Subject: Adapter for plug-in meters on old three-phase boards

We fit and service meters for several utilities. Many of their three-phase boards still carry bottom-connected (A-base) meters, but replacements now come only as plug-in (S) types. Please design an A-to-S meter socket adapter that takes the old meter's place without rewiring. We expect to need 10,000 a year.

It must take ANSI C12.10 meters, forms 14S to 17S. Blades are 19 x 2.4 mm, in rows 75 mm apart. Line A, B and C enter the upper row 36.5 and 11.2 mm left and 36.5 mm right of centre; the load leaves directly below. The neutral reference is in the lower row, 11.2 mm right. The C12.7 sealing ring needs a rim 172 mm across and 3 mm thick, with earthed metal flush just inside it for the meter's surge tabs.

The board has two 1/4 inch screws 159 mm apart; a third, on the centreline above, can go where you like. Eight wires without lugs, 6 to 4/0 AWG, copper or aluminium, rise from below in this order: line A, B, C, neutral in, neutral out, load C, B, A.

Rating: 600 V, 60 Hz, 160 A continuous, 200 A at most, 10 kA fault. Contacts may run 65 K above a dry 40 °C room. Leave at least 9.5 mm of open path between phases and to neutral. The insulating body must be V-0.

Stay within 210 mm wide, 310 mm high including the top fixing, 70 mm deep and 2.7 kg. A greased meter should pull off with under 200 N; a dry, neglected one mustn't break anything. Fitters want to see that each wire is home. The terminal cover is a separate job, but needs something to locate on, and one wire seal must lock it and the ring.

Works cost should stay under 60 dollars. We mould, machine, press and assemble in house; regular suppliers forge, cast, extrude, fold sheet, wind springs, mould rubber, print prototypes, heat-treat and plate.

---

**What the adapter has to withstand**

The blades set the first load. I aim for about 78 N on each side of a phase blade and 12 N on the neutral, an estimate still to be tested. Twelve phase sides and two neutral sides add up to 960 N. At a greased friction of 0.17 the meter comes off with about 165 N; at a dry 0.4 it takes about 380 N. The structure is sized for 380 N.

In a 10 kA fault I take a first peak of 17 kA. Between bars 9.25 mm apart on centres that gives 0.2 x 17² / 9.25 = 6.2 N per millimetre of bar. The third load is the fitter's: UL 486A gives 13.6 N·m for a 3/16 inch socket screw.

**Eight wires in 210 mm**

A 4/0 strand is 13.4 mm thick. One row of eight terminals at 19.5 mm pitch, with a locating boss for the terminal cover at each end, comes to 189 mm. A roomier 24 mm pitch would add 36 mm and reach 225 mm. Two rows would ease the pitch, but a second row of nests, each 41.6 mm long, takes the height from 281 to about 323 mm. Both break the limits, so it is one row.

**Bars on edge that never cross**

The wire order lets all six phase bars reach their jaws side by side. A two-level layout with crossings would need insulators between levels, which cost money and assembly time.

Each bar is 5 x 15 mm copper: 160 A over 75 mm² is 2.1 A/mm². Laid flat with the same 4.25 mm gaps, the three line bars would need 19.25 mm lanes. The third would then run from x = -37 to -22, into the lower left jaw at -36.5. Standing on edge, they fit in 9.25 mm lanes.

The phase jaws are riveted to the bars' sides. Standing on top of the bars, they would lift the rim by 15 mm, to 75 mm deep. As it is, the rim stands at 60 mm.

**600 V across 4.25 mm**

Each gap between phase bars holds two walls, 1.7 mm thick at their roots. One rises from the rear housing, the other hangs from the shield, and they overlap for about 23 mm. Under most of the deck the open path runs beneath one wall, up between the two and over the other: roughly 2 + 23 + 5 = 30 mm. In a fault the walls prop each other. A single 3.5 mm wall would be thicker than the 2.5 mm skin and tend to sink.

The shield is clear polycarbonate, so that the fitter can see the wires. Each collar stops 2.5 mm short of the hood's back wall, and the bare end shows there. Some of the shield's pockets and slots have no jaw beneath.

**A rim that opens at the bottom**

The shield is one piece from the jaws to the terminals, so it passes under the lower part of the rim. With a complete rim on the housing, it could not be lowered in. The housing therefore carries the upper rim, and a separate rim filler closes the bottom. Two legs guide the filler and three catches on the shield hold it.

**Gripping the blades**

A one-piece bronze jaw conducts far worse than copper, and copper alone relaxes when warm. I split the work: two hard copper contacts carry the current and two stainless springs press them. The contacts have 2 x 1.6 x 15.6 = 50 mm², or 3.2 A/mm² at 160 A. The neutral jaw carries only a reference current, so there one bronze strip does both jobs.

**Clamping 4/0 wire**

The bar's end narrows to a tongue 5 x 10 mm, which stands in the slot of an aluminium collar. Two 1/2-20 screws press the wire onto it, and the force closes inside the collar. Each screw gives about 13.6 / (0.19 x 0.0127) = 5.6 kN. The port is 13.8 mm wide and 14.2 mm high above the tongue.

Brass collars would be stronger. But eight of them, some 90 cm³ in all, would add about 0.5 kg and bring the adapter to 2.9 kg. Aluminium also extrudes to the finished section, which serves the cost.

**Earth, and the way to the board**

One zinc casting forms the surge band, the arms, the feet and three threaded sleeves. Pressed steel would need the sleeves joined on. The band ends flush with the rim. A slotted flange on the right arm takes the wire seal.

When the meter is pulled, the bars lift against pads on the shield, and the frame holds the shield down. Three screws from behind clamp the stack, instead of separate fixings for every bar. The lower board screws pass through the frame's feet. At the top a 3 mm steel hanger carries 380 x 94.5 / 206.5 = 174 N. At its screw hole, 41.5 mm from the board screw, that gives 174 x 41.5 / 30.8 = 234 MPa, against a yield of 355.

**Making 10,000 a year**

- Housing and shield: V-0 polycarbonate from straight-pull moulds, with 0.5 degrees of basic draft. Of the mouldings, only the filler needs a slide, for its ring groove.
- Frame: zinc die casting, with cored sleeves that are drilled and tapped, and a slide for the seal flange.
- Phase bars and neutral link: flat bar, CNC-bent, milled, drilled and tinned. The bars all differ, so I give every bend the same radius, across the thin side, instead of paying for seven dies.
- Contacts, springs, neutral jaw and hanger: progressive dies.
- Collars: sawn from extrusion, then drilled, tapped and tinned.
- Set screws: cold-headed, thread-rolled, hardened and zinc plated.
- Label: die-cut polyester.

Rivets, small screws, washers, the ground screw and the neutral lead's two terminals are bought.

**Order of assembly**

1. Rivet contacts and springs to each bar, slide on its collar, run the set screws down and lay the bar in the housing.
2. Screw in the neutral jaw. Lay in the neutral link with its lead and two collars, and push the lead onto the jaw.
3. Lower the shield, then the frame.
4. Fit the hanger and drive the three frame screws from behind.
5. Push the filler down until it catches; add ground screw and label.

**Check against the brief**

- Size: met, 189 x 281 x 60 mm with hanger and bosses, within 210 x 310 x 70 mm.
- Mass: met, 2.4 kg against 2.7 kg.
- Meter, ring, surge tabs and board screws: met. The rows are 75 mm apart, with 20.2 x 4 mm slots for the 19 x 2.4 mm blades. The rim is 172 mm across and 3 mm thick, with the band flush inside it, and the lower board screws are 159 mm apart.
- Wires: fit met. The port, 13.8 x 14.2 mm, passes 13.4 mm, and the screws reach the tongue for the smallest. The grip on copper and aluminium is to be tested.
- Seeing the wires: met, by the clear shield over the 2.5 mm gap behind each collar.
- V-0 body: not shown. A grade's rating holds only down to a listed thickness, and the guard tubes thin to about 1.1 mm. Either the grades must be rated V-0 there, or the walls must thicken.
- Seal and terminal cover: provided for, by the flange and two bosses 173 mm apart. The lock is to be tested with the cover.
- Open path of 9.5 mm: to be measured. The tightest place is over the guard tubes, between neighbouring set screws that stand high on 4/0 wires: 2 + 6 + 2 = 10 mm, a thin margin.
- 160 A, 200 A and 65 K: to be tested. I expect a loss of about 22 W at 160 A.
- 10 kA: to be tested. The barriers may reach 0.8 of yield.
- Pull under 200 N greased: to be tested, about 165 N expected. The dry pull of 380 N is also to be tested; the frame's top lug is its tightest place, at about 0.7 of yield.
- Cost under 60 dollars: not shown; pieces, plating and labour must be priced before release. Trapped bars, extruded collars and two moulds without slides serve it.

Some weak spots stay open. The collar wall beside the port is 1.8 mm thick, and its inner face may come close to yield at full torque. That stress has to be worked out; if it is too high, the collar needs a stronger alloy, as the pitch leaves no room for a thicker wall. A nest without the hood's help is at about 0.8 of yield, so wires are tightened with the shield on. Without the terminal cover a finger can reach the set screws. The adapter therefore can't be released before that cover is ready, and must never go live without it. There is no bypass: pulling the meter cuts the load, and the line jaws stay live in their pockets. At 160 A that would draw an arc in front of the fitter, so the load must be switched off and locked out before the meter is pulled. Whether the fitters can always do that, or a bypass must be added, is a question to the buyer that isn't answered yet. There is no gasket, so the adapter is for dry rooms only. The model still has no terminal cover, bypass or gasket.

design.py (build123d, millimetres) builds the pieces and their assembly, and ends with product, the parts list, where each made piece names the folder of its shop programs. Its other words: bodies: what moves as one, the first standing still; joins: how the copies of a body hold; joints: a tree, each at 0 in the pose drawn; after: joints that move first; stops: copies that meet at the end of a range; order: each copy with the way it comes from, and how far; show: about six seconds of the product at work; stands: false if it is held, hung or bolted down; mounted: what a wall, door or bench holds; comes_out: pulls right out; yearly: how many are made in a year; spec: the ratings, loads, sizes and flows of such a product; tools: tool points with their payload; harnesses: wires and cables with their ends, holds and runs, cut to length. Part 1 of 2:

FILE: design.py
"""Polyphase A-to-S meter socket adapter: 7 jaws, 8 terminals, 600 V, 200 A. It lies on its back; the ring's axis is Z."""
from math import cos, degrees, radians, sin, tan

from build123d import *


WALL, RIB, PLAY, SNUG, ROOT_R = 2.5, 2, 0.3, 0.15, 0.6
FAR = 200  # beyond every piece
DRAFT, CAST_DRAFT = 0.5, 1
LEAN, CAST_LEAN = tan(radians(DRAFT)), tan(radians(CAST_DRAFT))

# Heights above the back
FLOOR, DECK, SHOULDER, RIM_TOP = 3, 26.5, 45.5, 60
DECK_TOP = DECK + WALL
POCKET_TOP, TUBE_TOP, POST_TOP, BOSS_TOP, CHEEK_TOP = 49, 50, 52.5, 60, 31

# Ring: the rim takes an ANSI C12.10 meter base and an ANSI C12.7 sealing ring
RIM_R, RIM_T, BORE_R, SEAM = 86, 3, 79.1, 11.5
FILLER_R, FLANGE_R, STEP_R, FLANGE_T, STEP_T = 79.4, 91, 93.2, 2.8, 1.5
SKIRT_R, SKIRT_END, LEDGE = 77.6, 32, 42  # the filler's skirt and the ledge that the catches hold
FILLER_BORE = [(SKIRT_R, DECK_TOP), (SKIRT_R + 0.15, LEDGE), (FILLER_R - 0.2, LEDGE), (FILLER_R - 0.15, SHOULDER)]
FLANGE = [(BORE_R + WALL, SHOULDER + FLANGE_T + 0.6), (FLANGE_R, SHOULDER + FLANGE_T), (FLANGE_R, SHOULDER + STEP_T + 0.2), (STEP_R, SHOULDER + STEP_T)]
CATCH_ANGLES, CATCH_W, CATCH_T, CATCH_H, BARB = (-125, -90, -55), 10, 1.7, 3.4, 1.35

# Neck: its sides splay; U is measured across a side and V along it
SPLAY, SIDE_U, NECK_U, HOOK_U = 7, 78.6, 73.8, 79.8
SIDE_V, GROOVE_V, SIDE_END_V, HOOK_V, NECK_V = -21, -33.5, -55, -59, -112.5
LEG_T, LEG_H, LEG_LEAD = 1.6, 22, 2  # the legs are in their grooves before the filler meets its catches

# Fixings: two A-base mounting holes to ANSI C12.10, and three frame screws
FIX_X, SLEEVE_Y, MOUNT_Y, LUG_Y = 79.5, -74.5, -94.5, 70.5
SLEEVES = [(0, LUG_Y), (-FIX_X, SLEEVE_Y), (FIX_X, SLEEVE_Y)]
MOUNTS = [(-FIX_X, MOUNT_Y), (FIX_X, MOUNT_Y)]
MOUNT_D, SLEEVE_D, SCREW_D, SCREW_PITCH, SCREW_HOLE = 7, 9.4, 5, 0.8, 5.5
MOUNT_BORE = 7.5  # narrows to 7 at the back
WELL_D, SOCKET_R, SEAT = 10.2, 6.8, 8.5  # sockets for the sleeves, with wells for the screw heads in the back
SPIGOT_D, WASHER_T = 7.3, 0.5  # spigots pass through the housing, so that screws and hanger clamp on metal
HANGER_W, HANGER_T, HANGER_STEP, HANGER_TOP, HANGER_CORNER, KEYHOLE_Y, KEYHOLE = 26, 3, 82, 122, 8, 102, (14, MOUNT_D, 10)  # for a 1/4 inch screw, like the feet

# Terminals
PITCH, TERMINAL_Y, SCREW_GAP = 19.5, -126, 17.5
TERMINALS = [(k - 3.5) * PITCH for k in range(8)]
SCREW_PLACES = [(x, TERMINAL_Y + dy) for x in TERMINALS for dy in (SCREW_GAP / 2, -SCREW_GAP / 2)]
HALF_W, FRONT, HOOD_BACK, HOOD_FRONT, WING_FRONT, BAY_BACK = 87, -159, -103.5, -153.5, -146, -100
TROUGH_X, GUSSET_X, SILL_FRONT, STOP_W, GAUGE_Y, STRIP_LENGTH = 77.3, 77, -152, 5.4, -155.5, 38.1
POSTS = [(x, -136) for x in (-86.5, 86.5)]
POST_D, POST_BORE, BOSS_D, BOSS_BORE, TUBE_D, TUBE_BORE = 14, 10.4, 16, 11.4, 15.8, 13.3
COLLAR_W, COLLAR_L, COLLAR_TOP = 16.8, 35, 40
BELLY_W, STEM_W, STEM_Z = 17.4, 13, 2  # the collar is widest beside its port
NEST_W, NEST_H, NEST_END, NEST_LEAD = 17.6, 7, 3, 0.8
PORT_W, PORT_H, PORT_Z, PORT_MOUTH = 13.8, 15, 22.7, 16  # takes 6 to 4/0 AWG, stranded to ASTM B8 (13.4)
TONGUE_TOP, TONGUE_LEAD = 16, 1.5
PORT_TOP = PORT_Z + PORT_H / 2
HOOD = COLLAR_TOP + PLAY
SET_D, SET_PITCH, SET_CHAMFER = 12.7, 1.27, 0.8  # 1/2-20 UNF
SET_L, SET_TIP, SET_CONE = 19, 6, 4.5  # the head stays inside its guard tube on the largest wire
SET_HEX, SET_HEX_DEEP, SET_SLOT, SET_SLOT_DEEP = 4.8, 6, 1.6, 2

# Jaws: for ANSI C12.10 blades 19 x 2.4, forms 14S to 17S
OUTER_X, INNER_X, ROW_Y = 36.5, 11.2, 37.5
JAWS = [(-OUTER_X, ROW_Y), (-INNER_X, ROW_Y), (OUTER_X, ROW_Y), (OUTER_X, -ROW_Y), (-INNER_X, -ROW_Y), (-OUTER_X, -ROW_Y)]
NEUTRAL_AT = (INNER_X, -ROW_Y)
SINGLE_POCKETS = [Pos(x, ROW_Y) for x in (-OUTER_X, -INNER_X, INNER_X, OUTER_X)] + [Pos(x, -ROW_Y) for x in (-OUTER_X, OUTER_X)] + [Pos(x, 0) * Rot(Z=90) for x in (-OUTER_X, OUTER_X)]
CELLS = SINGLE_POCKETS + [Pos(x, -ROW_Y) for x in (-INNER_X, INNER_X)]
POCKET_W, POCKET_L, POCKET_WALL, ROOF, SLOT_W, SLOT_L, MOUTH_W, MOUTH_L = 14.7, 24.2, 1.5, 2.2, 4, 20.2, 7.6, 22.8
JAW_W, JAW_SLIT, JAW_GRIP, JAW_TIP, JAW_LEAN, FLARE, CONTACT_T = 18, 2.4, 41, 46, 6, 22, 1.6
JAW_GAP, CONTACT_R = 1.9, 14  # the gap as formed, which the springs close to 1.6; a broad crest eases the blade in
SPRING_T, SPRING_R, SPRING_KNEE, SPRING_GRIP = 0.8, 6.4, 25, 37.5
NEUTRAL_T, NEUTRAL_R, NEUTRAL_W, NEUTRAL_Z, NEUTRAL_KNEE, NEUTRAL_GRIP, NEUTRAL_GAP = 0.8, 2.4, 11.2, 17, 24, 40, 0.6
NEUTRAL_SLIT, NEUTRAL_SLIT_Z, NEUTRAL_HOLE = 6, 31, 3.1  # the jaw's screw goes in between its fingers
JAW_SCREW_D, JAW_SCREW_L, PILOT_D, PEDESTAL_D, CHEEK_H = 2.9, 9.5, 2.6, 7.2, 5  # pilot and boss sized for polycarbonate
TAB_W, TAB_L, DETENT_D, DETENT_BACK = 4.8, 7, 1.4, 3.3
RIVET_D, RIVET_HOLE, RIVET_GAP, RIVET_EDGE = 3, 3.2, 9, 4.5

# Bars stand on edge and never cross
BAR_T, BAR_R, LANE = 5, 7.5, 9.25
BAR_H, BAR_Z = 15, 6  # 2.1 A a square millimetre at the continuous 160 A, 3.2 in the tongue
BAR_TOP, BAR_MID, BAR_END = BAR_Z + BAR_H, BAR_Z + BAR_H / 2, TERMINAL_Y - COLLAR_L / 2
SLANT, SLANT_Y, LOAD_Y, LOW_TAIL = 25, 3.5, -10, -61.5
LINE_Y = 21  # keeps the first bend clear of the jaw
TOP_TAIL, LINK_Y = 53, -78
RIVETS = [(-RIVET_GAP / 2, BAR_TOP - RIVET_EDGE), (RIVET_GAP / 2, BAR_TOP - RIVET_EDGE), (0, BAR_Z + RIVET_EDGE)]  # the upper pair takes the blade's prying
PAD_OFF = 13
CRADLES = [Pos(x, y + (PAD_OFF if y > 0 else -PAD_OFF)) for x, y in JAWS] + [Pos(0, LINK_Y) * Rot(Z=90)]
PADS = [(x, y + dy) for x, y in JAWS for dy in (-PAD_OFF, PAD_OFF) if (x, y, dy) != (OUTER_X, -ROW_Y, PAD_OFF)] + [(x, BAY_BACK - RIB) for x in TERMINALS]
LEAD_Y, LINK_SCREW_D, LUG_T = -101.5, 3, 0.8  # where the neutral lead is screwed to the link
CRIMP_D, CRIMP_L, CRIMP_Z = 3.4, 11, 2

# Details of the shield
FINS = [(56.5, -80, -60, SHOULDER), (20.5, -93, -80, DECK_TOP + 3)]  # x, front, back, top
FIN_T, BEAD_X, BEAD_Y, PANEL_X, BEAD_W, BEAD_H, KERB_W = 1.6, 58, -82, 36, 1.2, 0.8, 1.4
RELIEF_X, RELIEF_Y, RELIEF, DISH_D, PIP_X, PIP_Y, MARK_Y = 38, -58.5, (30, 15), 24, 82, -108.5, -149
TUBE_WEB, NUB, SKIRT_GAP, LIP_T, GATE_D = 6, (7.5, 4), HANGER_W + 8, 1.5, 10
HOOD_END = 4 * PITCH + RIB / 2

# Details of the housing's floor
TERRACES = [(24, 32, 0.4), (10, 48, 0.8)]  # width, front, height
BUTTON, BUTTON_D, BUTTON_PIP = (56, 40.5), 7, 3

# Ground frame and label
BAND_R, BAND_T, BAND_END, ARM_U, ARM_V, SHELF_V, FOOT_U, FOOT_T = 76.9, 2.2, 30, 72, -78, -47, 60.3, 3.5
ARM_TOP, FOOT_TOP, FOOT_END = SHOULDER - PLAY, DECK_TOP + FOOT_T, -102
ROOT_V, HEEL_V, KNEE_V, LUG_W, LUG_ROOT, WEB_X, WEB_H, WEB_T, CAST_R = -26, -54, -75.3, 13.6, 28, 5.7, 7, 1.6, 0.3
SEAL_TOP, SEAL_V, SEAL_Y, SEAL_Z, SEAL_SLOT, SEAL_HOLE = 50, -61.5, -62.5, 46.8, (8, 2.4), 2.2
LABEL_ANGLE, LABEL_L, LABEL_H, LABEL_T, LABEL_Z, LABEL_CORNER = 47, 64, 24, 0.2, 47, 2
LABEL_R = BAND_R + (LABEL_Z - DECK_TOP) * CAST_LEAN


def side(*points):
    """Points (U, V) of the neck's right side, as (x, y)."""
    return [tuple(Vector(p).rotate(Axis.Z, SPLAY))[:2] for p in points]


def both(points):
    """A right half outline, drawn from top to bottom, and its mirror image."""
    return [(-x, y) for x, y in points] + points[::-1]


def slant(x, lanes=0):
    """The point at x on the diagonal bar, or so many lanes beside it."""
    return x, SLANT_Y + x * tan(radians(SLANT)) + lanes * LANE / cos(radians(SLANT))


def lane(n):
    return TERMINALS[0] + n * LANE


BARS = {
    "Line bar A": [(-OUTER_X, TOP_TAIL), (-OUTER_X, LINE_Y), (lane(0), LINE_Y), (TERMINALS[0], BAR_END)],
    "Line bar B": [(-INNER_X, TOP_TAIL), (-INNER_X, LINE_Y - LANE), (lane(1), LINE_Y - LANE), (lane(1), -85), (TERMINALS[1], -96), (TERMINALS[1], BAR_END)],
    "Line bar C": [(OUTER_X, TOP_TAIL), slant(OUTER_X), slant(lane(2)), (lane(2), -70), (TERMINALS[2], -78), (TERMINALS[2], BAR_END)],
    "Load bar C": [(OUTER_X, -27), (OUTER_X, LOW_TAIL), (TERMINALS[5], -74), (TERMINALS[5], BAR_END)],
    "Load bar B": [(-INNER_X, LOW_TAIL), (-INNER_X, LOAD_Y - LANE), (TERMINALS[6], LOAD_Y - LANE), (TERMINALS[6], BAR_END)],
    "Load bar A": [(-OUTER_X, LOW_TAIL), slant(-OUTER_X, -1), (-7, LOAD_Y), (TERMINALS[7], LOAD_Y), (TERMINALS[7], BAR_END)],
}
LINK = [(TERMINALS[3], BAR_END), (TERMINALS[3], LINK_Y), (TERMINALS[4], LINK_Y), (TERMINALS[4], BAR_END)]
RIB_END, MID_X, OUTSIDE_X, RIB_R, CRADLE_L = BAY_BACK - 3, 24, TERMINALS[6] - LANE / 2, 5, 6
# A barrier is two walls that lap and prop each other: the shield's, left of its line, and the housing's, right of it.
BARRIER_T, LAP = 1.7, 0.9
BARRIERS = [
    [(-MID_X, TOP_TAIL), (-MID_X, LINE_Y - LANE / 2), (lane(0.5), LINE_Y - LANE / 2), (lane(0.5), -87), (-3 * PITCH - LAP, -95), (-3 * PITCH - LAP, RIB_END)],
    [slant(28, 0.5), slant(lane(1.5), 0.5), (lane(1.5), -79), (-2 * PITCH - LAP, -85), (-2 * PITCH - LAP, RIB_END)],
    [slant(40, -0.5), slant(lane(2.5), -0.5), (lane(2.5), -66), (-PITCH - LAP, -76), (-PITCH - LAP, RIB_END)],
    [(69, LOAD_Y + LANE / 2), (4, LOAD_Y + LANE / 2)],
    [(-MID_X, LOW_TAIL - 5), slant(-MID_X, -1.5), (-6, LOAD_Y - LANE / 2), (3 * PITCH - LAP, LOAD_Y - LANE / 2), (3 * PITCH - LAP, RIB_END)],
    [(2 * PITCH + LAP, RIB_END), (2 * PITCH + LAP, -78), (OUTSIDE_X, -68), (OUTSIDE_X, LOAD_Y - 1.5 * LANE), (BAR_R - INNER_X, LOAD_Y - 1.5 * LANE)],
]
# The shield's side walls part the outer bars from all earthed metal; in a fault, webbed braces of the housing back them.
SIDE_X, SIDE_Y, BRACE_WEBS = 71.8, 12, (-16, -34, -56)
SIDE_WALLS = [[(s * SIDE_X, SIDE_Y), (s * SIDE_X, RIB_END + 1), (s * 4 * PITCH, RIB_END + 1)] for s in (-1, 1)]
BRACES = [[(s * (SIDE_X + 2 * LAP), y) for y in (SIDE_Y, LOW_TAIL)] for s in (-1, 1)]
NEUTRAL_LEFT = [(0, POCKET_L / 2 - 1 - ROW_Y), (0, LOW_TAIL)]  # single walls beside the neutral jaw
NEUTRAL_RIGHT = [(MID_X, LOAD_Y - 1.5 * LANE - LAP), (MID_X, LOW_TAIL), (PITCH, -72), (PITCH, RIB_END)]

# Middle lines (x, z) of the bent strips, (y, z) for the hanger
CONTACT_X, JAW_SLOPE, FLARE_SLOPE = (BAR_T + CONTACT_T) / 2, tan(radians(JAW_LEAN)), tan(radians(FLARE))
ROUNDING = (CONTACT_R + CONTACT_T / 2) * (tan(radians(JAW_LEAN + FLARE) / 2) * sin(radians(JAW_LEAN)) + cos(radians(JAW_LEAN)) - 1)
GRIP_X = (JAW_GAP + CONTACT_T) / 2 - ROUNDING
JAW_KNEE = JAW_GRIP - (CONTACT_X - GRIP_X) / JAW_SLOPE
CONTACT = [(CONTACT_X, BAR_Z), (CONTACT_X, JAW_KNEE), (GRIP_X, JAW_GRIP), (GRIP_X + (JAW_TIP - JAW_GRIP) * FLARE_SLOPE, JAW_TIP)]
SPRING_X = CONTACT_X + (CONTACT_T + SPRING_T) / 2
PRESS_X = SPRING_X - (SPRING_GRIP - JAW_KNEE) * JAW_SLOPE
SPRING = [(SPRING_X, BAR_Z), (SPRING_X, SPRING_KNEE), (PRESS_X, SPRING_GRIP), (PRESS_X + 1, SPRING_GRIP + 4)]
SPRING_FREE = 3.5  # degrees that the spring is bent further than it sits
NEUTRAL_X, PINCH_X = (NEUTRAL_W - NEUTRAL_T) / 2, (NEUTRAL_GAP + NEUTRAL_T) / 2
NEUTRAL = both([(PINCH_X + (JAW_TIP - NEUTRAL_GRIP) * FLARE_SLOPE, JAW_TIP), (PINCH_X, NEUTRAL_GRIP), (NEUTRAL_X, NEUTRAL_KNEE), (NEUTRAL_X, NEUTRAL_Z + NEUTRAL_T / 2)])
HANGER = [(LUG_Y - 8, SEAT - HANGER_T / 2), (HANGER_STEP, SEAT - HANGER_T / 2), (HANGER_STEP + SEAT - HANGER_T, HANGER_T / 2), (HANGER_TOP, HANGER_T / 2)]
HANGER_R = 2 * HANGER_T
GRIP = BAR_T + 2 * (CONTACT_T + SPRING_T)


def level(z):
    return Plane.XY.offset(z)


def rise(height, angle=DRAFT, mode=Mode.ADD):
    """Extrudes the pending level sketch up or down; its walls lean in by angle."""
    solids = []
    for solid in extrude(amount=height, dir=(0, 0, 1), mode=Mode.PRIVATE).solids():
        base = solid.faces().sort_by(Axis.Z)[0 if height > 0 else -1]
        walls = [f for f in solid.faces() if abs(f.normal_at().Z) < 0.5]
        solids.append(solid.draft(walls, Plane(base.center(), z_dir=(0, 0, height)), angle))
    return add(solids, mode=mode)


def outline(points, mode=Mode.ADD):
    """A polygon of the sketch, whichever way round it is listed."""
    turn = sum(a[0] * b[1] - a[1] * b[0] for a, b in zip(points, points[1:] + points[:1]))
    Polygon(*(points if turn > 0 else points[::-1]), align=None, mode=mode)


def corners(x0, x1, y0, y1):
    return [(x0, y0), (x1, y0), (x1, y1), (x0, y1)]


def band(points, width, radius):
    """A face of even width along a middle line with rounded corners."""
    with BuildSketch() as face:
        with BuildLine() as line:
            FilletPolyline(*points, radius=radius) if len(points) > 2 else Line(*points)
        trace(line.edges(), line_width=width)
    return face.sketch


def barrier(path, left=0, width=BARRIER_T):
    """The root of a wall that runs so far to the left of a path."""
    ways = [(Vector(b) - Vector(a)).normalized().rotate(Axis.Z, 90) for a, b in zip(path, path[1:])]
    points = [Vector(p) + (u + v) * (left / (1 + u.dot(v))) for p, u, v in zip(path, ways[:1] + ways, ways + ways[-1:])]
    return band(points, width, RIB_R)


def arc(section, start, end, lean):
    """A section (radius, z) turned about Z from one angle to another; above the shoulder its ends lean in by lean."""
    with BuildPart() as body:
        with BuildSketch(Plane.XZ.rotated((0, 0, start))):
            outline(section)
        revolve(revolution_arc=end - start)
        draft(body.faces().filter_by(GeomType.PLANE).filter_by(Axis.Z, reverse=True), level(SHOULDER), lean)
    return body.part


def rim(bore):
    """Section of the rim, from its bore over the face to the wall beneath."""
    return [(bore, RIM_TOP), (RIM_R - 0.5, RIM_TOP), (RIM_R, RIM_TOP - 0.5), (RIM_R, RIM_TOP - RIM_T + 0.4), (BORE_R + WALL, RIM_TOP - RIM_T)]


def wall_steps():
    """What is cut from the rear housing's wall: over the shoulders, the neck, the posts and the cheeks."""
    seam = [(0, 0), (FAR, -FAR * tan(radians(SEAM)))]
    neck = side((NECK_U + 2 * PLAY, -28), (NECK_U + 2 * PLAY, HOOK_V - 3), (FAR, HOOK_V - 3))
    back = HOOD_BACK - WALL - 2 * PLAY
    with BuildPart() as steps:
        for z, shape in ((SHOULDER, both(seam + [(FAR, SLEEVE_Y)])[1:]), (DECK, both(neck + [(FAR, back)])),
                         (POST_TOP, corners(-FAR, FAR, -FAR, SLEEVE_Y)), (CHEEK_TOP, corners(-FAR, FAR, -FAR, SILL_FRONT))):
            with BuildSketch(level(z)):
                outline(shape)
            rise(RIM_TOP + 1 - z, -DRAFT)
    return steps.part


def channel(margin):
    """Sketches the hanger's inner end, larger by margin."""
    with Locations((0, HANGER[0][0] - PLAY - margin)):
        RectangleRounded(HANGER_W + 2 * margin, 2 * HANGER_W, HANGER_CORNER + margin, align=(Align.CENTER, Align.MIN))


def back_wells():
    """Room in the back for the hanger and the screw heads."""
    with BuildPart() as wells:
        with BuildSketch():
            channel(PLAY)
            with Locations(SLEEVES[1:]):
                Circle(WELL_D / 2 + PLAY)
        rise(SEAT)
    return wells.part


def tub():
    """The rear housing's outside, solid and at full height."""
    with BuildPart() as body:
        with BuildSketch():
            Circle(BORE_R + WALL)
            hook = side((SIDE_U, SIDE_V), (SIDE_U, SIDE_END_V + 3), (HOOK_U, SIDE_END_V + 1), (HOOK_U, HOOK_V), (HOOK_U - LEG_T, HOOK_V), (HOOK_U - LEG_T, SIDE_END_V))
            outline(both(hook + side((NECK_U, SIDE_END_V), (NECK_U, NECK_V)) + [(HALF_W, FRONT)]))
            for places, r in ((SLEEVES, SOCKET_R), (POSTS, POST_D / 2 - POST_TOP * LEAN)):
                with Locations(places):
                    Circle(r)
        rise(RIM_TOP, -DRAFT)
    return body.part


def make_rear_housing():
    inner, nests = SIDE_U - WALL, [(x, TERMINAL_Y) for x in TERMINALS]
    with BuildPart() as room:
        with BuildSketch(level(FLOOR)):
            Circle(BORE_R)
            groove = side((inner, SIDE_V), (inner, GROOVE_V + WALL), (NECK_U + 0.5, GROOVE_V + WALL), (NECK_U + 0.5, GROOVE_V), (inner, GROOVE_V), (inner, SIDE_END_V + WALL))
            neck = side((NECK_U - WALL, SIDE_END_V + WALL), (NECK_U - WALL, NECK_V))
            outline(both(groove + neck + [(HALF_W - WALL, FRONT - 5)]))
            for places, r in ((SLEEVES, SOCKET_R), (MOUNTS, MOUNT_D / 2 + RIB), (POSTS, POST_D / 2 + POST_TOP * LEAN)):
                with Locations(places):
                    Circle(r, mode=Mode.SUBTRACT)
        rise(RIM_TOP, -DRAFT)
        with BuildSketch(level(FLOOR)):  # walls between and beside the bars
            add([barrier(path, -LAP) for path in BARRIERS] + [barrier(path) for path in [*BRACES, NEUTRAL_LEFT]])
        rise(DECK - FLOOR, mode=Mode.SUBTRACT)
        with BuildSketch(level(FLOOR)):  # webs from the braces to the outer wall
            for y in BRACE_WEBS:
                outline(corners(SIDE_X + 2 * LAP, HALF_W, y - RIB / 2, y + RIB / 2))
            mirror(about=Plane.YZ)
        rise(BAR_TOP - FLOOR, mode=Mode.SUBTRACT)
        fillet(room.edges().group_by(Axis.Z)[0], ROOT_R)
        with Locations((0, LUG_Y, DECK)):
            Cylinder(SOCKET_R + 0.5, RIM_TOP, align=(Align.CENTER, Align.CENTER, Align.MIN))
    with BuildPart() as gusset:
        with BuildSketch(level(FLOOR)):
            outline(corners(GUSSET_X - 1, HALF_W - 1, SILL_FRONT - RIB / 2, SILL_FRONT + RIB / 2))
        rise(CHEEK_TOP - FLOOR - 2)
        split(bisect_by=Plane((GUSSET_X, 0, FLOOR), z_dir=(4, 0, -1)))
        mirror(about=Plane.YZ)
    with BuildPart() as housing:
        add(tub())
        add(room, mode=Mode.SUBTRACT)
        add(arc(rim(BORE_R + 1), -SEAM - 2, 182 + SEAM, DRAFT))
        add(wall_steps(), mode=Mode.SUBTRACT)
        add(gusset)
        for w, front, high in TERRACES:  # terraces below the hanger's channel
            with BuildSketch(level(FLOOR)):
                with Locations((0, (front + LUG_Y) / 2)):
                    SlotOverall(LUG_Y - front, w, rotation=90)
            rise(high)
        for d, high in ((BUTTON_D, 0.2), (BUTTON_PIP, 0.8)):
            with BuildSketch(level(FLOOR)):
                with Locations(BUTTON):
                    Circle(d / 2)
            rise(high)
        with BuildSketch(level(FLOOR)):  # cradles for the bars, and nests whose end walls take the collars' tightening torque
            with Locations(nests):
                Rectangle(NEST_W, COLLAR_L + 2 * (PLAY + NEST_END))
            with Locations(CRADLES), GridLocations(BAR_T + 2 * PLAY + RIB, 0, 2, 1):
                Rectangle(RIB, CRADLE_L)
        rise(NEST_H)
        for z, lean in ((STEM_Z, DRAFT), (FLOOR + NEST_H - NEST_LEAD, 35)):  # sunk into the floor, with a lead-in at the top
            with BuildSketch(level(z)):
                with Locations(nests):
                    Rectangle(STEM_W + 2 * SNUG, COLLAR_L + 2 * PLAY)
                if z > FLOOR:
                    with Locations(CRADLES):
                        Rectangle(BAR_T + 2 * PLAY, CRADLE_L)
            rise(FLOOR + NEST_H - z, -lean, Mode.SUBTRACT)
        with BuildSketch(level(BAR_Z - PLAY)):  # notches where the bars enter the nests
            with Locations([(x, y + (COLLAR_L + NEST_END) / 2) for x, y in nests]):
                Rectangle(BAR_T + 2 * PLAY, 2 * NEST_END)
        rise(NEST_H, -5, Mode.SUBTRACT)
        with BuildSketch(level(FLOOR)):  # floors of the cradles, and seats that take the meter's push
            with Locations(CRADLES):
                Rectangle(BAR_T + RIB, RIB)
            with Locations(JAWS):
                Rectangle(RIB, JAW_W - 2)
                with GridLocations(0, RIVET_GAP, 1, 2):
                    Rectangle(BAR_T, RIB)
        rise(BAR_Z - FLOOR)
        with BuildSketch(level(FLOOR)):  # pedestal of the neutral jaw
            with Locations(NEUTRAL_AT):
                Circle(PEDESTAL_D / 2)
                Rectangle(BARRIER_T, JAW_W - 2)
                Rectangle(NEUTRAL_W + RIB, BARRIER_T)
        rise(NEUTRAL_Z - FLOOR)
        with BuildSketch(level(FLOOR)):  # cheeks that keep it from turning
            with Locations(NEUTRAL_AT), GridLocations(NEUTRAL_W + RIB, 0, 2, 1):
                Rectangle(RIB, JAW_W - 2)
        rise(NEUTRAL_Z + CHEEK_H - FLOOR)
        with BuildSketch(level(FLOOR)):  # sills of the wire entries, and the stop of the middle divider
            for x in TERMINALS:
                outline(corners(x - COLLAR_W / 2, x + COLLAR_W / 2, SILL_FRONT, BAR_END - 1))
            outline(corners(-STOP_W / 2, STOP_W / 2, SILL_FRONT - 0.5, SILL_FRONT + 1))
        rise(1)
        with BuildSketch(level(FLOOR)):  # ticks and arrows of the strip gauge
            with Locations((STRIP_LENGTH / 2, GAUGE_Y)):
                Rectangle(0.6, 4)
            with Locations((STRIP_LENGTH / 2 - 4, GAUGE_Y)):
                outline([(2, 0), (-0.5, 1.2), (-0.5, 0.3), (-3, 0.3), (-3, -0.3), (-0.5, -0.3), (-0.5, -1.2)])
            mirror(about=Plane.YZ)
        extrude(amount=-0.3, dir=(0, 0, 1), mode=Mode.SUBTRACT)
        with BuildSketch(level(FLOOR)):  # channel for the hanger in the back
            channel(PLAY + WALL)
            Circle(BORE_R + 1, mode=Mode.INTERSECT)
        rise(SEAT + WALL - FLOOR)
        add(back_wells(), mode=Mode.SUBTRACT)
        for places, d, top, bottom in ((SLEEVES, WELL_D, DECK, SEAT + WALL), (MOUNTS, MOUNT_BORE, DECK, 0), (POSTS, POST_BORE, POST_TOP, 0),
                                       (SLEEVES, SPIGOT_D + 2 * PLAY, SEAT + WALL, SEAT), ([NEUTRAL_AT], PILOT_D, NEUTRAL_Z, FLOOR)):
            with BuildSketch(level(top)):
                with Locations(places):
                    Circle(d / 2)
            rise(bottom - top, mode=Mode.SUBTRACT)
    return housing.part


def shield_hollows():
    """The insides of the jaw pockets, and the windows under the catches."""
    with BuildPart() as hollows:
        with BuildSketch(level(DECK)):
            with Locations(CELLS):
                RectangleRounded(POCKET_W - 2 * POCKET_WALL, POCKET_L - 2 * POCKET_WALL, 0.8)
            with Locations((0, -ROW_Y)):
                RectangleRounded(2 * INNER_X - POCKET_W + 0.5, POCKET_L - 2 * POCKET_WALL, 0.8)
        rise(POCKET_TOP - ROOF - DECK, 2 * DRAFT)
        with BuildSketch(level(DECK)):  # a pocket's wall thickens where a barrier passes under it
            add([barrier(path, LAP, BARRIER_T + 2 * SNUG) for path in BARRIERS])
        rise(POCKET_TOP - DECK, -2 * DRAFT, Mode.SUBTRACT)
        with BuildSketch(level(FLOOR)):
            with Locations([Rot(Z=a) for a in CATCH_ANGLES]):
                outline(corners(SKIRT_R - 0.5, SKIRT_R + WALL, -CATCH_W / 2 - 0.5, CATCH_W / 2 + 0.5))
        rise(LEDGE + SNUG - FLOOR)
    return hollows.part


def hood_hollow():
    """The room under the shield's terminal hood and its two wings."""
    with BuildPart() as hollow:
        with BuildSketch(level(DECK)):
            outline(corners(-FAR, FAR, -FAR, HOOD_BACK - WALL))
        rise(POST_TOP - DECK)
        with BuildSketch(level(HOOD)):
            outline(corners(-HOOD_END, HOOD_END, -FAR - 1, BAY_BACK))
        rise(POST_TOP - HOOD, -DRAFT, Mode.SUBTRACT)
    return hollow.part


def make_shield():
    wing = POST_TOP + WALL
    with BuildPart() as hood:
        with BuildSketch(level(DECK)):
            outline(corners(-HALF_W - 0.7, HALF_W + 0.7, HOOD_FRONT, HOOD_BACK))
        rise(wing - DECK)
        with BuildSketch(level(wing)):
            outline(corners(-TROUGH_X, TROUGH_X, FRONT, BAY_BACK))
        rise(HOOD + WALL - wing, mode=Mode.SUBTRACT)
        add(hood_hollow(), mode=Mode.SUBTRACT)
        with BuildSketch(level(POST_TOP)):
            outline(corners(HOOD_END + PLAY, FAR, FRONT, WING_FRONT))
            mirror(about=Plane.YZ)
        rise(WALL, -DRAFT, Mode.SUBTRACT)
    with BuildPart() as dividers:
        with BuildSketch(level(HOOD)):
            with GridLocations(PITCH, 0, 9, 1):
                outline(corners(-RIB / 2, RIB / 2, FRONT, BAY_BACK))
        rise(FLOOR + PLAY - HOOD)
        split(bisect_by=Plane((0, HOOD_FRONT + PLAY, HOOD), z_dir=(0, 10, 1)))
        with Locations((0, HOOD_BACK - 1, DECK + 1)):
            Box(2 * HALF_W, 10, HOOD, align=(Align.CENTER, Align.MIN, Align.MIN), mode=Mode.SUBTRACT)
    with BuildPart() as pockets:
        with BuildSketch(level(DECK_TOP)):
            with Locations(SINGLE_POCKETS):
                RectangleRounded(POCKET_W, POCKET_L, 2.2)
            with Locations((0, -ROW_Y)):
                RectangleRounded(POCKET_W + 2 * INNER_X, POCKET_L, 2.2)
        rise(POCKET_TOP - DECK_TOP, 2 * DRAFT)
        fillet(pockets.edges().group_by(Axis.Z)[-1], 0.8)
    with BuildPart() as slot:  # its sides and ends steer the blade
        with BuildSketch(Plane.XZ):
            outline(both([(MOUTH_W / 2, POCKET_TOP), (SLOT_W / 2, POCKET_TOP - ROOF + 0.8), (SLOT_W / 2, POCKET_TOP - ROOF)]))
        extrude(amount=POCKET_L, both=True)
        with BuildSketch(Plane.YZ):
            outline(both([(MOUTH_L / 2, POCKET_TOP), (SLOT_L / 2, POCKET_TOP - ROOF)]))
        extrude(amount=POCKET_W, both=True, mode=Mode.INTERSECT)
    with BuildPart() as catch:  # holds the rim filler down
        root = SKIRT_R - PLAY
        with BuildSketch(level(DECK_TOP)):
            outline(corners(root - CATCH_T, root + BARB + 0.1, -CATCH_W / 2, CATCH_W / 2))
        rise(LEDGE + CATCH_H - DECK_TOP)
        split(bisect_by=Plane((root + BARB, 0, LEDGE + 0.8), z_dir=(-2, 0, -1)))
    with BuildPart() as shield:
        with BuildSketch(level(DECK)):
            Circle(BORE_R - 0.1)
            outline(both(side((NECK_U - PLAY, SIDE_V), (NECK_U - PLAY, NECK_V - 2))))
        rise(WALL)
        with BuildSketch(level(DECK)):  # skirt inside the ring wall
            Circle(BORE_R - 0.1)
            Circle(BORE_R - 0.1 - RIB, mode=Mode.SUBTRACT)
            outline(both([(SKIRT_GAP / 2, RIM_R), (SKIRT_GAP / 2, LOAD_Y), (RIM_R, LOAD_Y), (RIM_R, -RIM_R)]), Mode.SUBTRACT)
        rise(FLOOR + ROOT_R - DECK)
        add(pockets)
        deck = shield.faces().filter_by_position(Axis.Z, DECK_TOP - 0.01, DECK_TOP + 0.01).sort_by(SortBy.AREA)[-1]
        fillet(deck.inner_wires().edges(), ROOT_R)
        add([hood.part, dividers.part])
        with BuildSketch(level(DECK)):  # walls between and beside the bars; they run on into the dividers, and stiffen deck and hood
            add([barrier(path, LAP) for path in BARRIERS] + [barrier(path) for path in [*SIDE_WALLS, NEUTRAL_RIGHT]])
        rise(FLOOR + ROOT_R - DECK)
        with BuildSketch(level(FLOOR)):  # notch for the rivets of the lower right jaw
            with Locations((OUTSIDE_X, -ROW_Y)):
                Rectangle(BAR_T, JAW_W - 2)
        rise(BAR_TOP - 1 - FLOOR, mode=Mode.SUBTRACT)
        with Locations([Rot(Z=a) for a in CATCH_ANGLES]):
            add(catch)
        add(shield_hollows(), mode=Mode.SUBTRACT)
        with Locations(CELLS + [Pos(0, -ROW_Y)]):
            add(slot, mode=Mode.SUBTRACT)
        with BuildSketch(level(HOOD + WALL)):  # guard tubes round the set screws
            with Locations(SCREW_PLACES):
                Circle(TUBE_D / 2)
            with Locations([(x, TERMINAL_Y) for x in TERMINALS]):
                Rectangle(TUBE_WEB, SCREW_GAP)
        rise(TUBE_TOP - HOOD - WALL)
        with BuildSketch(level(POST_TOP)):  # bosses that locate the terminal cover; the sealing ring holds it on
            with Locations(POSTS):
                Circle(BOSS_D / 2)
            outline(corners(-HOOD_END - PLAY, HOOD_END + PLAY, FRONT, BAY_BACK), Mode.SUBTRACT)
        rise(WALL, 0)
        with BuildSketch(level(wing)):
            with Locations(POSTS):
                Circle(BOSS_D / 2)
        rise(BOSS_TOP - wing)
        for places, d, top, bottom in ((SCREW_PLACES, TUBE_BORE, TUBE_TOP, HOOD), (POSTS, BOSS_BORE, BOSS_TOP, POST_TOP), (MOUNTS, MOUNT_D, DECK_TOP, DECK)):
            with BuildSketch(level(bottom)):
                with Locations(places):
                    Circle(d / 2)
            rise(top - bottom, -DRAFT, Mode.SUBTRACT)
        with BuildSketch(level(DECK)):  # openings for the frame's sleeves
            with Locations(SLEEVES[0]):
                Circle(WELL_D / 2)
            with GridLocations(2 * FIX_X + WELL_D, 0, 2, 1), Locations((0, SLEEVE_Y)):
                SlotCenterToCenter(WELL_D, WELL_D)
        rise(WALL, -DRAFT, Mode.SUBTRACT)
        with BuildSketch(level(HOOD)):  # lip in front of the collars
            outline(corners(-4 * PITCH, 4 * PITCH, BAR_END - PLAY - LIP_T, BAR_END - PLAY))
        rise(PORT_TOP + 3 - HOOD)
        with BuildSketch(level(DECK)):  # pads that hold the bars down against the meter's pull and in their collars
            with Locations(PADS):
                Rectangle(BAR_T, BARRIER_T)
                Rectangle(BARRIER_T, 2 * RIB)
        rise(BAR_TOP + SNUG - DECK)
        for x, y0, y1, top in FINS:  # fins under the filler's flange
            with BuildSketch(level(DECK_TOP)):
                outline(corners(x - FIN_T / 2, x + FIN_T / 2, y0, y1))
                mirror(about=Plane.YZ)
            rise(top - DECK_TOP)
        with BuildSketch(level(DECK_TOP)):  # kerbs along the frame's feet
            add(band(side((ARM_U - KERB_W, HEEL_V), (FOOT_U - KERB_W, KNEE_V), (FOOT_U - KERB_W, NECK_V)), KERB_W, 3))
            mirror(about=Plane.YZ)
        rise(FOOT_T)
        with BuildSketch(level(DECK_TOP)):  # bead across the neck
            add(band(both([(BEAD_X, HOOD_BACK - 1), (BEAD_X, BEAD_Y)]), BEAD_W, 7))
            with GridLocations(2 * PANEL_X, 0, 2, 1):
                outline(corners(-BEAD_W / 2, BEAD_W / 2, HOOD_BACK - 1, BEAD_Y))
        rise(BEAD_H)
        with BuildSketch(level(DECK_TOP)):  # reliefs for the meter's feet, and the dish round the gate
            with GridLocations(2 * RELIEF_X, 0, 2, 1), Locations((0, RELIEF_Y)):
                RectangleRounded(*RELIEF, 1.5)
            Circle(SKIRT_R - 3, mode=Mode.INTERSECT)
            Circle(DISH_D / 2)
            Circle(GATE_D / 2, mode=Mode.SUBTRACT)
        extrude(amount=-0.3, mode=Mode.SUBTRACT)
        with BuildSketch(level(DECK_TOP)):  # nubs behind the neutral bays
            with GridLocations(PITCH, 0, 2, 1), Locations((0, HOOD_BACK + 1)):
                Rectangle(*NUB)
        rise(1.5)
        with BuildSketch(level(HOOD + WALL)):  # linked rings mark the two neutral terminals
            with Locations((0, MARK_Y)):
                Rectangle(PITCH, 0.5)
                with GridLocations(PITCH, 0, 2, 1):
                    Circle(2.8)
                    Circle(2.3, mode=Mode.SUBTRACT)
        extrude(amount=0.2)
        with BuildSketch(level(wing)):  # pips under the terminal cover
            with GridLocations(2 * PIP_X, 0, 2, 1), Locations((0, PIP_Y)):
                SlotOverall(4, 2, rotation=90)
        extrude(amount=0.6)
    return shield.part


def make_rim_filler():
    start, (bore, _) = SEAM + 0.15, FILLER_BORE[-1]
    skirt = [(bore + WALL, SHOULDER), (bore + WALL - 0.1, LEDGE - 1), (SKIRT_R + WALL, LEDGE - 3), (SKIRT_R + WALL - 0.2, DECK_TOP)]
    with BuildPart() as filler:
        add(arc(rim(FILLER_R) + FLANGE + [(STEP_R, SHOULDER), (bore, SHOULDER)], 180 + start, 360 - start, -DRAFT))
        with BuildSketch(level(SHOULDER)):  # the flange ends flush with the housing's sides
            outline(side(*corners(SIDE_U + SHOULDER * LEAN, FAR, -FAR, 0)))
            mirror(about=Plane.YZ)
        rise(2 * FLANGE_T, mode=Mode.SUBTRACT)
        add(arc(FILLER_BORE + skirt, 180 + SKIRT_END, 360 - SKIRT_END, -DRAFT))
        with BuildSketch(level(SHOULDER)):  # legs that slide in the housing's grooves
            outline(side(*corners(SIDE_U - WALL - LEG_T, SIDE_U - WALL, SIDE_END_V + WALL - 0.2, GROOVE_V + 0.2)))
            mirror(about=Plane.YZ)
        rise(-LEG_H)
        chamfer(filler.edges().group_by(Axis.Z)[0].sort_by(SortBy.LENGTH)[:4], LEG_LEAD)
        chamfer(filler.edges().group_by(Axis.Z)[0].sort_by(SortBy.LENGTH)[4:], PLAY)
    return filler.part


def shelf_hollows():
    """The room under the shelves that tie the band's ends to the arms."""
    with BuildPart() as hollows:
        with BuildSketch(level(DECK_TOP)):
            outline(side(*corners(FOOT_U - 5, ARM_U, SHELF_V - 3, ROOT_V)))
            mirror(about=Plane.YZ)
        rise(ARM_TOP - BAND_T - DECK_TOP, 1.5 * CAST_DRAFT)
    return hollows.part


def seal_openings():
    """Slot and hole for the seal's wire, through the flange on the right arm."""
    with BuildPart() as openings:
        with BuildSketch(Plane.YZ.offset(BAND_R)):
            with Locations((SEAL_Y, SEAL_Z)):
                SlotOverall(*SEAL_SLOT)
            with Locations((SEAL_Y + 7, SEAL_Z)):
                Circle(SEAL_HOLE / 2)
        extrude(amount=8)
    return openings.part


def make_ground_frame():
    out, high = ARM_U + BAND_T, RIM_TOP - DECK_TOP
    with BuildPart() as web:
        with BuildSketch(level(FOOT_TOP)):
            outline(corners(-WEB_H - 1, 0.8, -WEB_T / 2, WEB_T / 2))
        rise(WEB_H, 2 * CAST_DRAFT)
        split(bisect_by=Plane((-WEB_H, 0, FOOT_TOP), z_dir=(3, 0, -4)))
    with BuildPart() as frame:
        with BuildSketch(level(DECK_TOP)):  # arm and shelf
            outline(side((out, ROOT_V), (out, ARM_V), (ARM_U, ARM_V), (ARM_U, SHELF_V), (FOOT_U, SHELF_V), (FOOT_U, ROOT_V)))
            Circle(BAND_R + BAND_T / 2, mode=Mode.SUBTRACT)
        rise(ARM_TOP - DECK_TOP, CAST_DRAFT)
        with BuildSketch(level(DECK_TOP)) as foot:
            outline(side((ARM_U + 0.5, HEEL_V), (FOOT_U, KNEE_V), (FOOT_U, NECK_V), (ARM_U + 0.5, NECK_V)))
            outline(corners(0, HALF_W, FOOT_END, 0), Mode.INTERSECT)
            fillet(foot.vertices().sort_by(Axis.Y)[:3], 3)
            with Locations(SLEEVES[2]):
                Circle(WELL_D / 2 + 0.1)
        rise(FOOT_T, 2 * CAST_DRAFT)
        with Locations(Rot(Z=SPLAY) * Pos(ARM_U, ARM_V + 1.2), Pos(WEB_X, BAND_R) * Rot(Z=90)):
            add(web)
        mirror(about=Plane.YZ)
        hoop = [(BAND_R, DECK_TOP), (BAND_R + BAND_T, DECK_TOP), (BAND_R + BAND_T - high * LEAN, RIM_TOP), (BAND_R + high * CAST_LEAN, RIM_TOP)]
        add(arc(hoop, -BAND_END, 180 + BAND_END, CAST_DRAFT))
        add(shelf_hollows(), mode=Mode.SUBTRACT)
        with BuildSketch(level(DECK_TOP)):  # seal flange
            outline(side(*corners(ARM_U, out, ARM_V, SEAL_V)))
        rise(SEAL_TOP - DECK_TOP, CAST_DRAFT)
        fillet(frame.edges().filter_by_position(Axis.Z, SEAL_TOP - 0.01, SEAL_TOP + 0.01).sort_by(SortBy.LENGTH)[:2], 1.5)
        add(seal_openings(), mode=Mode.SUBTRACT)
        with BuildSketch(level(DECK_TOP)) as lug:
            outline(both([(LUG_ROOT / 2, BAND_R + 3), (LUG_ROOT / 2, BAND_R - 0.5), (LUG_W / 2, BAND_R - 3), (LUG_W / 2, LUG_Y - LUG_W / 2)]))
            fillet(lug.vertices().group_by(Axis.Y)[0], LUG_W / 2 - 0.3)
            fillet(lug.vertices().filter_by_position(Axis.Y, BAND_R - 3.1, BAND_R - 2.9), 4)
            Circle(BAND_R + BAND_T / 2, mode=Mode.INTERSECT)
        rise(FOOT_T, 2 * CAST_DRAFT)
        fillet([e for e in frame.edges().filter_by(GeomType.CIRCLE).filter_by_position(Axis.Z, FOOT_TOP - 0.01, FOOT_TOP + 0.01) if e.radius > BAND_R], CAST_R)
        with BuildSketch(level(DECK_TOP)):
            with Locations(SLEEVES):
                Circle(SLEEVE_D / 2)
        rise(SEAT + WALL - DECK_TOP, CAST_DRAFT)
        with BuildSketch(level(SEAT + WALL)):
            with Locations(SLEEVES):
                Circle(SPIGOT_D / 2)
        rise(-WALL, CAST_DRAFT)
        fillet([e for e in frame.edges().filter_by(GeomType.CIRCLE) if abs(e.radius - SLEEVE_D / 2) < 0.01], CAST_R)
        with BuildSketch(level(DECK_TOP)):
            with Locations(MOUNTS):
                Circle(MOUNT_D / 2)
        rise(FOOT_T, -4 * CAST_DRAFT, Mode.SUBTRACT)
        with Locations(SLEEVES):
            Hole(SCREW_D / 2)
    return frame.part


def make_bar(path, holes, d):
    with BuildPart() as bar:
        with BuildSketch(level(BAR_Z)):
            add(band(path, BAR_T, BAR_R))
        extrude(amount=BAR_H, dir=(0, 0, 1))
        with BuildSketch(level(TONGUE_TOP)):  # the tongue; its shoulder stops the stripped wire
            outline(corners(-FAR, FAR, BAR_END, BAR_END + STRIP_LENGTH))
        extrude(amount=BAR_H, mode=Mode.SUBTRACT)
        chamfer(bar.edges().filter_by(Axis.X).group_by(Axis.Y)[0].group_by(Axis.Z)[-1], TONGUE_LEAD)
        with BuildSketch(Plane.YZ.offset(path[0][0])):
            with Locations(holes):
                Circle(d / 2)
        extrude(amount=BAR_T / 2, both=True, mode=Mode.SUBTRACT)
    return bar.part


def rivet_holes(name):
    return [(JAWS[list(BARS).index(name)][1] + dy, z) for dy, z in RIVETS]


def make_phase_bar(name):
    return make_bar(BARS[name], rivet_holes(name), RIVET_HOLE)


def make_neutral_link():
    return make_bar(LINK, [(LEAD_Y, BAR_MID)], LINK_SCREW_D)


def make_leaf(path, t, r):
    """One side of a phase jaw: a riveted foot and two fingers."""
    with BuildPart() as leaf:
        with BuildSketch(Plane.XZ):
            add(band(path, t, r + t / 2))
        extrude(amount=JAW_W / 2, both=True)
        with BuildSketch(Plane.YZ):
            with Locations(RIVETS):
                Circle(RIVET_HOLE / 2)
            with Locations((0, JAW_TIP)):
                SlotCenterToCenter(2 * (JAW_TIP - BAR_TOP), JAW_SLIT, rotation=90)
        extrude(amount=GRIP, mode=Mode.SUBTRACT)
    return leaf.part


def make_jaw_contact():
    return make_leaf(CONTACT, CONTACT_T, CONTACT_R)


def make_jaw_spring():
    return make_leaf(SPRING, SPRING_T, SPRING_R)


def make_neutral_jaw():
    with BuildPart() as jaw:
        with BuildSketch(Plane.XZ):
            add(band(NEUTRAL, NEUTRAL_T, NEUTRAL_R + NEUTRAL_T / 2))
        extrude(amount=JAW_W / 2, both=True)
        with BuildSketch(level(NEUTRAL_Z)) as tab:  # 4.8 x 0.8 push-on tab to IEC 61210
            outline(corners(-TAB_W / 2, TAB_W / 2, -JAW_W / 2 - TAB_L, 0))
            chamfer(tab.vertices().group_by(Axis.Y)[0], NEUTRAL_T)
            with Locations((0, DETENT_BACK - JAW_W / 2 - TAB_L)):
                Circle(DETENT_D / 2, mode=Mode.SUBTRACT)
        extrude(amount=NEUTRAL_T)
        with BuildSketch(Plane.YZ) as slit:
            outline(corners(-NEUTRAL_SLIT / 2, NEUTRAL_SLIT / 2, NEUTRAL_SLIT_Z, POCKET_TOP))
            fillet(slit.vertices(), NEUTRAL_T)
        extrude(amount=NEUTRAL_W, both=True, mode=Mode.SUBTRACT)
        Hole(NEUTRAL_HOLE / 2)
    return jaw.part


def collar_section():
    """A keyhole: the bar's tongue stands in the slot, and the wire lies on its edge."""
    slot, waist = BAR_T / 2 + 0.2, FLOOR + NEST_H + 2 * PLAY
    with BuildSketch() as section:
        outline(both([(COLLAR_W / 2, COLLAR_TOP), (BELLY_W / 2, PORT_Z), (BELLY_W / 2, waist + 1.5), (STEM_W / 2, waist), (STEM_W / 2, STEM_Z)]))
        fillet(section.vertices(), ROOT_R)
        outline(corners(-slot, slot, BAR_Z, PORT_Z), Mode.SUBTRACT)
        with Locations((0, PORT_Z)):
            SlotOverall(PORT_H, PORT_W, rotation=90, mode=Mode.SUBTRACT)
    return section.sketch


def make_collar():
    with BuildPart() as collar:
        with BuildSketch(Plane.XZ):
            add(collar_section())
        extrude(amount=COLLAR_L / 2, both=True)
        with Locations((0, 0, COLLAR_TOP)), GridLocations(0, SCREW_GAP, 1, 2):
            CounterSinkHole(SET_D / 2, SET_D / 2 + PLAY, COLLAR_TOP - PORT_Z, 90)
        with Locations(Pos(0, -COLLAR_L / 2, PORT_Z) * Rot(X=-90)):  # lead-in for the wire
            Cone(PORT_MOUTH / 2, 0, PORT_MOUTH / 2, align=(Align.CENTER, Align.CENTER, Align.MIN), mode=Mode.SUBTRACT)
    return collar.part


def make_set_screw():
    with BuildPart() as screw:
        with BuildSketch(Plane.XZ):
            outline([(0, 0), (SET_TIP / 2, 0), (SET_D / 2, SET_CONE), (SET_D / 2, SET_L), (0, SET_L)])
        revolve()
        chamfer(screw.edges().sort_by(Axis.Z)[-1], SET_CHAMFER)
        with BuildSketch(level(SET_L)):
            RegularPolygon(SET_HEX / 2, 6, major_radius=False)
        extrude(amount=-SET_HEX_DEEP, mode=Mode.SUBTRACT)
        with Locations((0, 0, SET_L)):
            Box(SET_D, SET_SLOT, 2 * SET_SLOT_DEEP, mode=Mode.SUBTRACT)
    return screw.part


def make_hanger():
    eye, neck, lift = KEYHOLE
    with BuildPart() as hanger:
        with BuildSketch(Plane.YZ):
            add(band(HANGER, HANGER_T, HANGER_R + HANGER_T / 2))
        extrude(amount=HANGER_W / 2, both=True)
        ends = hanger.edges().filter_by(Axis.Z).group_by(Axis.Y)
        fillet(ends[0] + ends[-1], HANGER_CORNER)
        with BuildSketch():
            with Locations((0, LUG_Y)):
                Circle(SCREW_HOLE / 2)
            with Locations((0, KEYHOLE_Y)):
                Circle(eye / 2)
            with Locations((0, KEYHOLE_Y + lift / 2)):
                SlotCenterToCenter(lift, neck, rotation=90)
        extrude(amount=SEAT, mode=Mode.SUBTRACT)
    return hanger.part


def make_label():
    span = degrees(LABEL_L / (LABEL_R - LABEL_T / 2))
    with BuildPart() as label:
        with BuildSketch(Pos(-LABEL_R, 0) * Rot(Z=-span / 2) * Rot(X=90)):
            outline(corners(LABEL_R - LABEL_T, LABEL_R, -LABEL_H / 2, LABEL_H / 2))
        revolve(axis=Axis((-LABEL_R, 0, 0), (0, 0, 1)), revolution_arc=span)
        fillet(label.edges().sort_by(SortBy.LENGTH)[:4], LABEL_CORNER)
    return label.part

def make_ground_screw():
    with BuildPart() as screw:
        Cylinder(SCREW_D / 2, 10, align=(Align.CENTER, Align.CENTER, Align.MAX))
        Cylinder(5.2, 1, align=(Align.CENTER, Align.CENTER, Align.MIN))
        with BuildPart(level(1)):
            with BuildSketch(level(1)):
                RegularPolygon(4, 6, major_radius=False)
            extrude(amount=3.2)
            Cone(7, 3.8, 3.2, align=(Align.CENTER, Align.CENTER, Align.MIN), mode=Mode.INTERSECT)
        with Locations((0, 0, 4.2)):
            Box(12, 1.3, 3.6, mode=Mode.SUBTRACT)
    return screw.part


def make_pan_screw(d, length, head_d, head_h):
    with BuildPart() as screw:
        Cylinder(head_d / 2, head_h, align=(Align.CENTER, Align.CENTER, Align.MIN))
        fillet(screw.edges().sort_by(Axis.Z)[-1], head_h / 2)
        Cylinder(d / 2, length, align=(Align.CENTER, Align.CENTER, Align.MAX))
        with BuildSketch(level(head_h)):
            Rectangle(d, d / 5)
            Rectangle(d / 5, d)
        extrude(amount=-head_h / 2, mode=Mode.SUBTRACT)
    return screw.part


def make_wave_washer(bore, d):
    """Drawn pressed flat."""
    with BuildPart() as washer:
        Cylinder(d / 2, WASHER_T, align=(Align.CENTER, Align.CENTER, Align.MIN))
        Hole(bore / 2)
    return washer.part


def make_receptacle():
    """Bare 4.8 push-on receptacle; its mouth is the origin and the wire leaves toward -Y."""
    with BuildPart() as receptacle:
        with BuildSketch(Plane.XZ):
            RectangleRounded(TAB_W + 1, NEUTRAL_T + 1.4, 0.7)
        extrude(amount=TAB_L + 0.5)
        with BuildSketch(Plane.XZ):
            Rectangle(TAB_W + 0.1, NEUTRAL_T - 0.04)
        extrude(amount=TAB_L, mode=Mode.SUBTRACT)
        with BuildSketch(Plane.XZ.offset(CRIMP_L)):
            Circle(CRIMP_D / 2)
        extrude(amount=TAB_L - CRIMP_L)
    return receptacle.part


def make_ring_terminal():
    """Bare M3 ring terminal; it lies on Z = 0 and the wire leaves toward +Y."""
    with BuildPart() as terminal:
        with BuildSketch():
            Circle(LINK_SCREW_D)
            Rectangle(CRIMP_D - 1, CRIMP_L - 1, align=(Align.CENTER, Align.MIN))
            Circle(LINK_SCREW_D / 2 + 0.1, mode=Mode.SUBTRACT)
        extrude(amount=LUG_T)
        with BuildSketch(Plane.XZ.offset(-CRIMP_L)):
            with Locations((0, CRIMP_Z)):
                Circle(CRIMP_D / 2)
        extrude(amount=CRIMP_L / 2)
    return terminal.part


def make_rivet():
    head_r, head_h = 2.65, 1.8
    with BuildPart() as rivet:
        with BuildSketch(Plane.XZ):
            with BuildLine():
                TangentArc((0, head_h), (head_r, 0), tangent=(1, 0))
                Polyline((head_r, 0), (RIVET_D / 2, 0), (RIVET_D / 2, -GRIP / 2), (0, -GRIP / 2), (0, head_h))
            make_face()
        revolve()
        mirror(about=level(-GRIP / 2))
    return rivet.part


BACKED_OUT = {4: PORT_TOP - 2, 6: PORT_TOP, 7: PORT_TOP - 2, 9: PORT_TOP, 15: PORT_TOP + 1}
TIPS = [BACKED_OUT.get(n, TONGUE_TOP) for n in range(1, 17)]
GROUND_SCREW_AT = (*SLEEVES[2], FOOT_TOP)
LEAD_AT = Vector(TERMINALS[3] - BAR_T / 2, LEAD_Y, BAR_MID)
TAB_AT = Vector(INNER_X, -ROW_Y - JAW_W / 2 - PLAY, NEUTRAL_Z + NEUTRAL_T / 2)

if __name__ == "__main__":
    contact, spring, rivet, collar, set_screw = make_jaw_contact(), make_jaw_spring(), make_rivet(), make_collar(), make_set_screw()
    frame_screw, frame_washer = make_pan_screw(SCREW_D, 12, 9.5, 3.7), make_wave_washer(5.3, 10)
    frame_seats = [Pos(x, y, SEAT if x else SEAT - HANGER_T) * Rot(X=180) for x, y in SLEEVES]
    link_seat = Pos(LEAD_AT) * Rot(Y=-90)
    leaves = [Pos(x, y) * Rot(Z=a) for x, y in JAWS for a in (0, 180)]
    slot_angles = {4: 30, 6: -40, 7: -20, 9: -48}
    assembly = Compound(children=[
        Location() * make_rear_housing(),  # Rear housing-1
        Location() * make_shield(),  # Shield-1
        Location() * make_rim_filler(),  # Rim filler-1
        Location() * make_ground_frame(),  # Ground frame-1
        Location() * make_phase_bar("Line bar A"),  # Line bar A-1
        Location() * make_phase_bar("Line bar B"),  # Line bar B-1
        Location() * make_phase_bar("Line bar C"),  # Line bar C-1
        Location() * make_phase_bar("Load bar A"),  # Load bar A-1
        Location() * make_phase_bar("Load bar B"),  # Load bar B-1
        Location() * make_phase_bar("Load bar C"),  # Load bar C-1
        Location() * make_neutral_link(),  # Neutral link-1
        Pos(NEUTRAL_AT) * make_neutral_jaw(),  # Neutral jaw-1
        Pos(*NEUTRAL_AT, NEUTRAL_Z + NEUTRAL_T) * make_pan_screw(JAW_SCREW_D, JAW_SCREW_L, 5.5, 2.4),  # Jaw screw-1
        *[place * contact for place in leaves],  # Jaw contact
        *[place * spring for place in leaves],  # Jaw spring
        *[Pos(x + GRIP / 2, y + dy, z) * Rot(Y=90) * rivet for x, y in JAWS for dy, z in RIVETS],  # Rivet
        *[Pos(x, TERMINAL_Y) * collar for x in TERMINALS],  # Collar
        *[Pos(*SCREW_PLACES[k], z) * Rot(Z=slot_angles.get(k + 1, 90)) * set_screw for k, z in enumerate(TIPS)],  # Set screw
        Location() * make_hanger(),  # Hanger-1
        *[seat * frame_washer for seat in frame_seats],  # Frame washer
        *[seat * Pos(Z=WASHER_T) * frame_screw for seat in frame_seats],  # Frame screw
        Pos(GROUND_SCREW_AT) * Rot(Z=-48) * make_ground_screw(),  # Ground screw-1
        link_seat * make_ring_terminal(),  # Ring terminal-1
        link_seat * Pos(Z=LUG_T) * make_wave_washer(3.2, 7),  # Link washer-1
        link_seat * Pos(Z=LUG_T + WASHER_T) * make_pan_screw(LINK_SCREW_D, 6, 5.6, 2.4),  # Link screw-1
        Pos(TAB_AT) * make_receptacle(),  # Receptacle-1
        Rot(Z=LABEL_ANGLE) * Pos(LABEL_R - 0.03, 0, LABEL_Z) * Rot(Y=CAST_DRAFT) * make_label(),  # Label-1
    ])
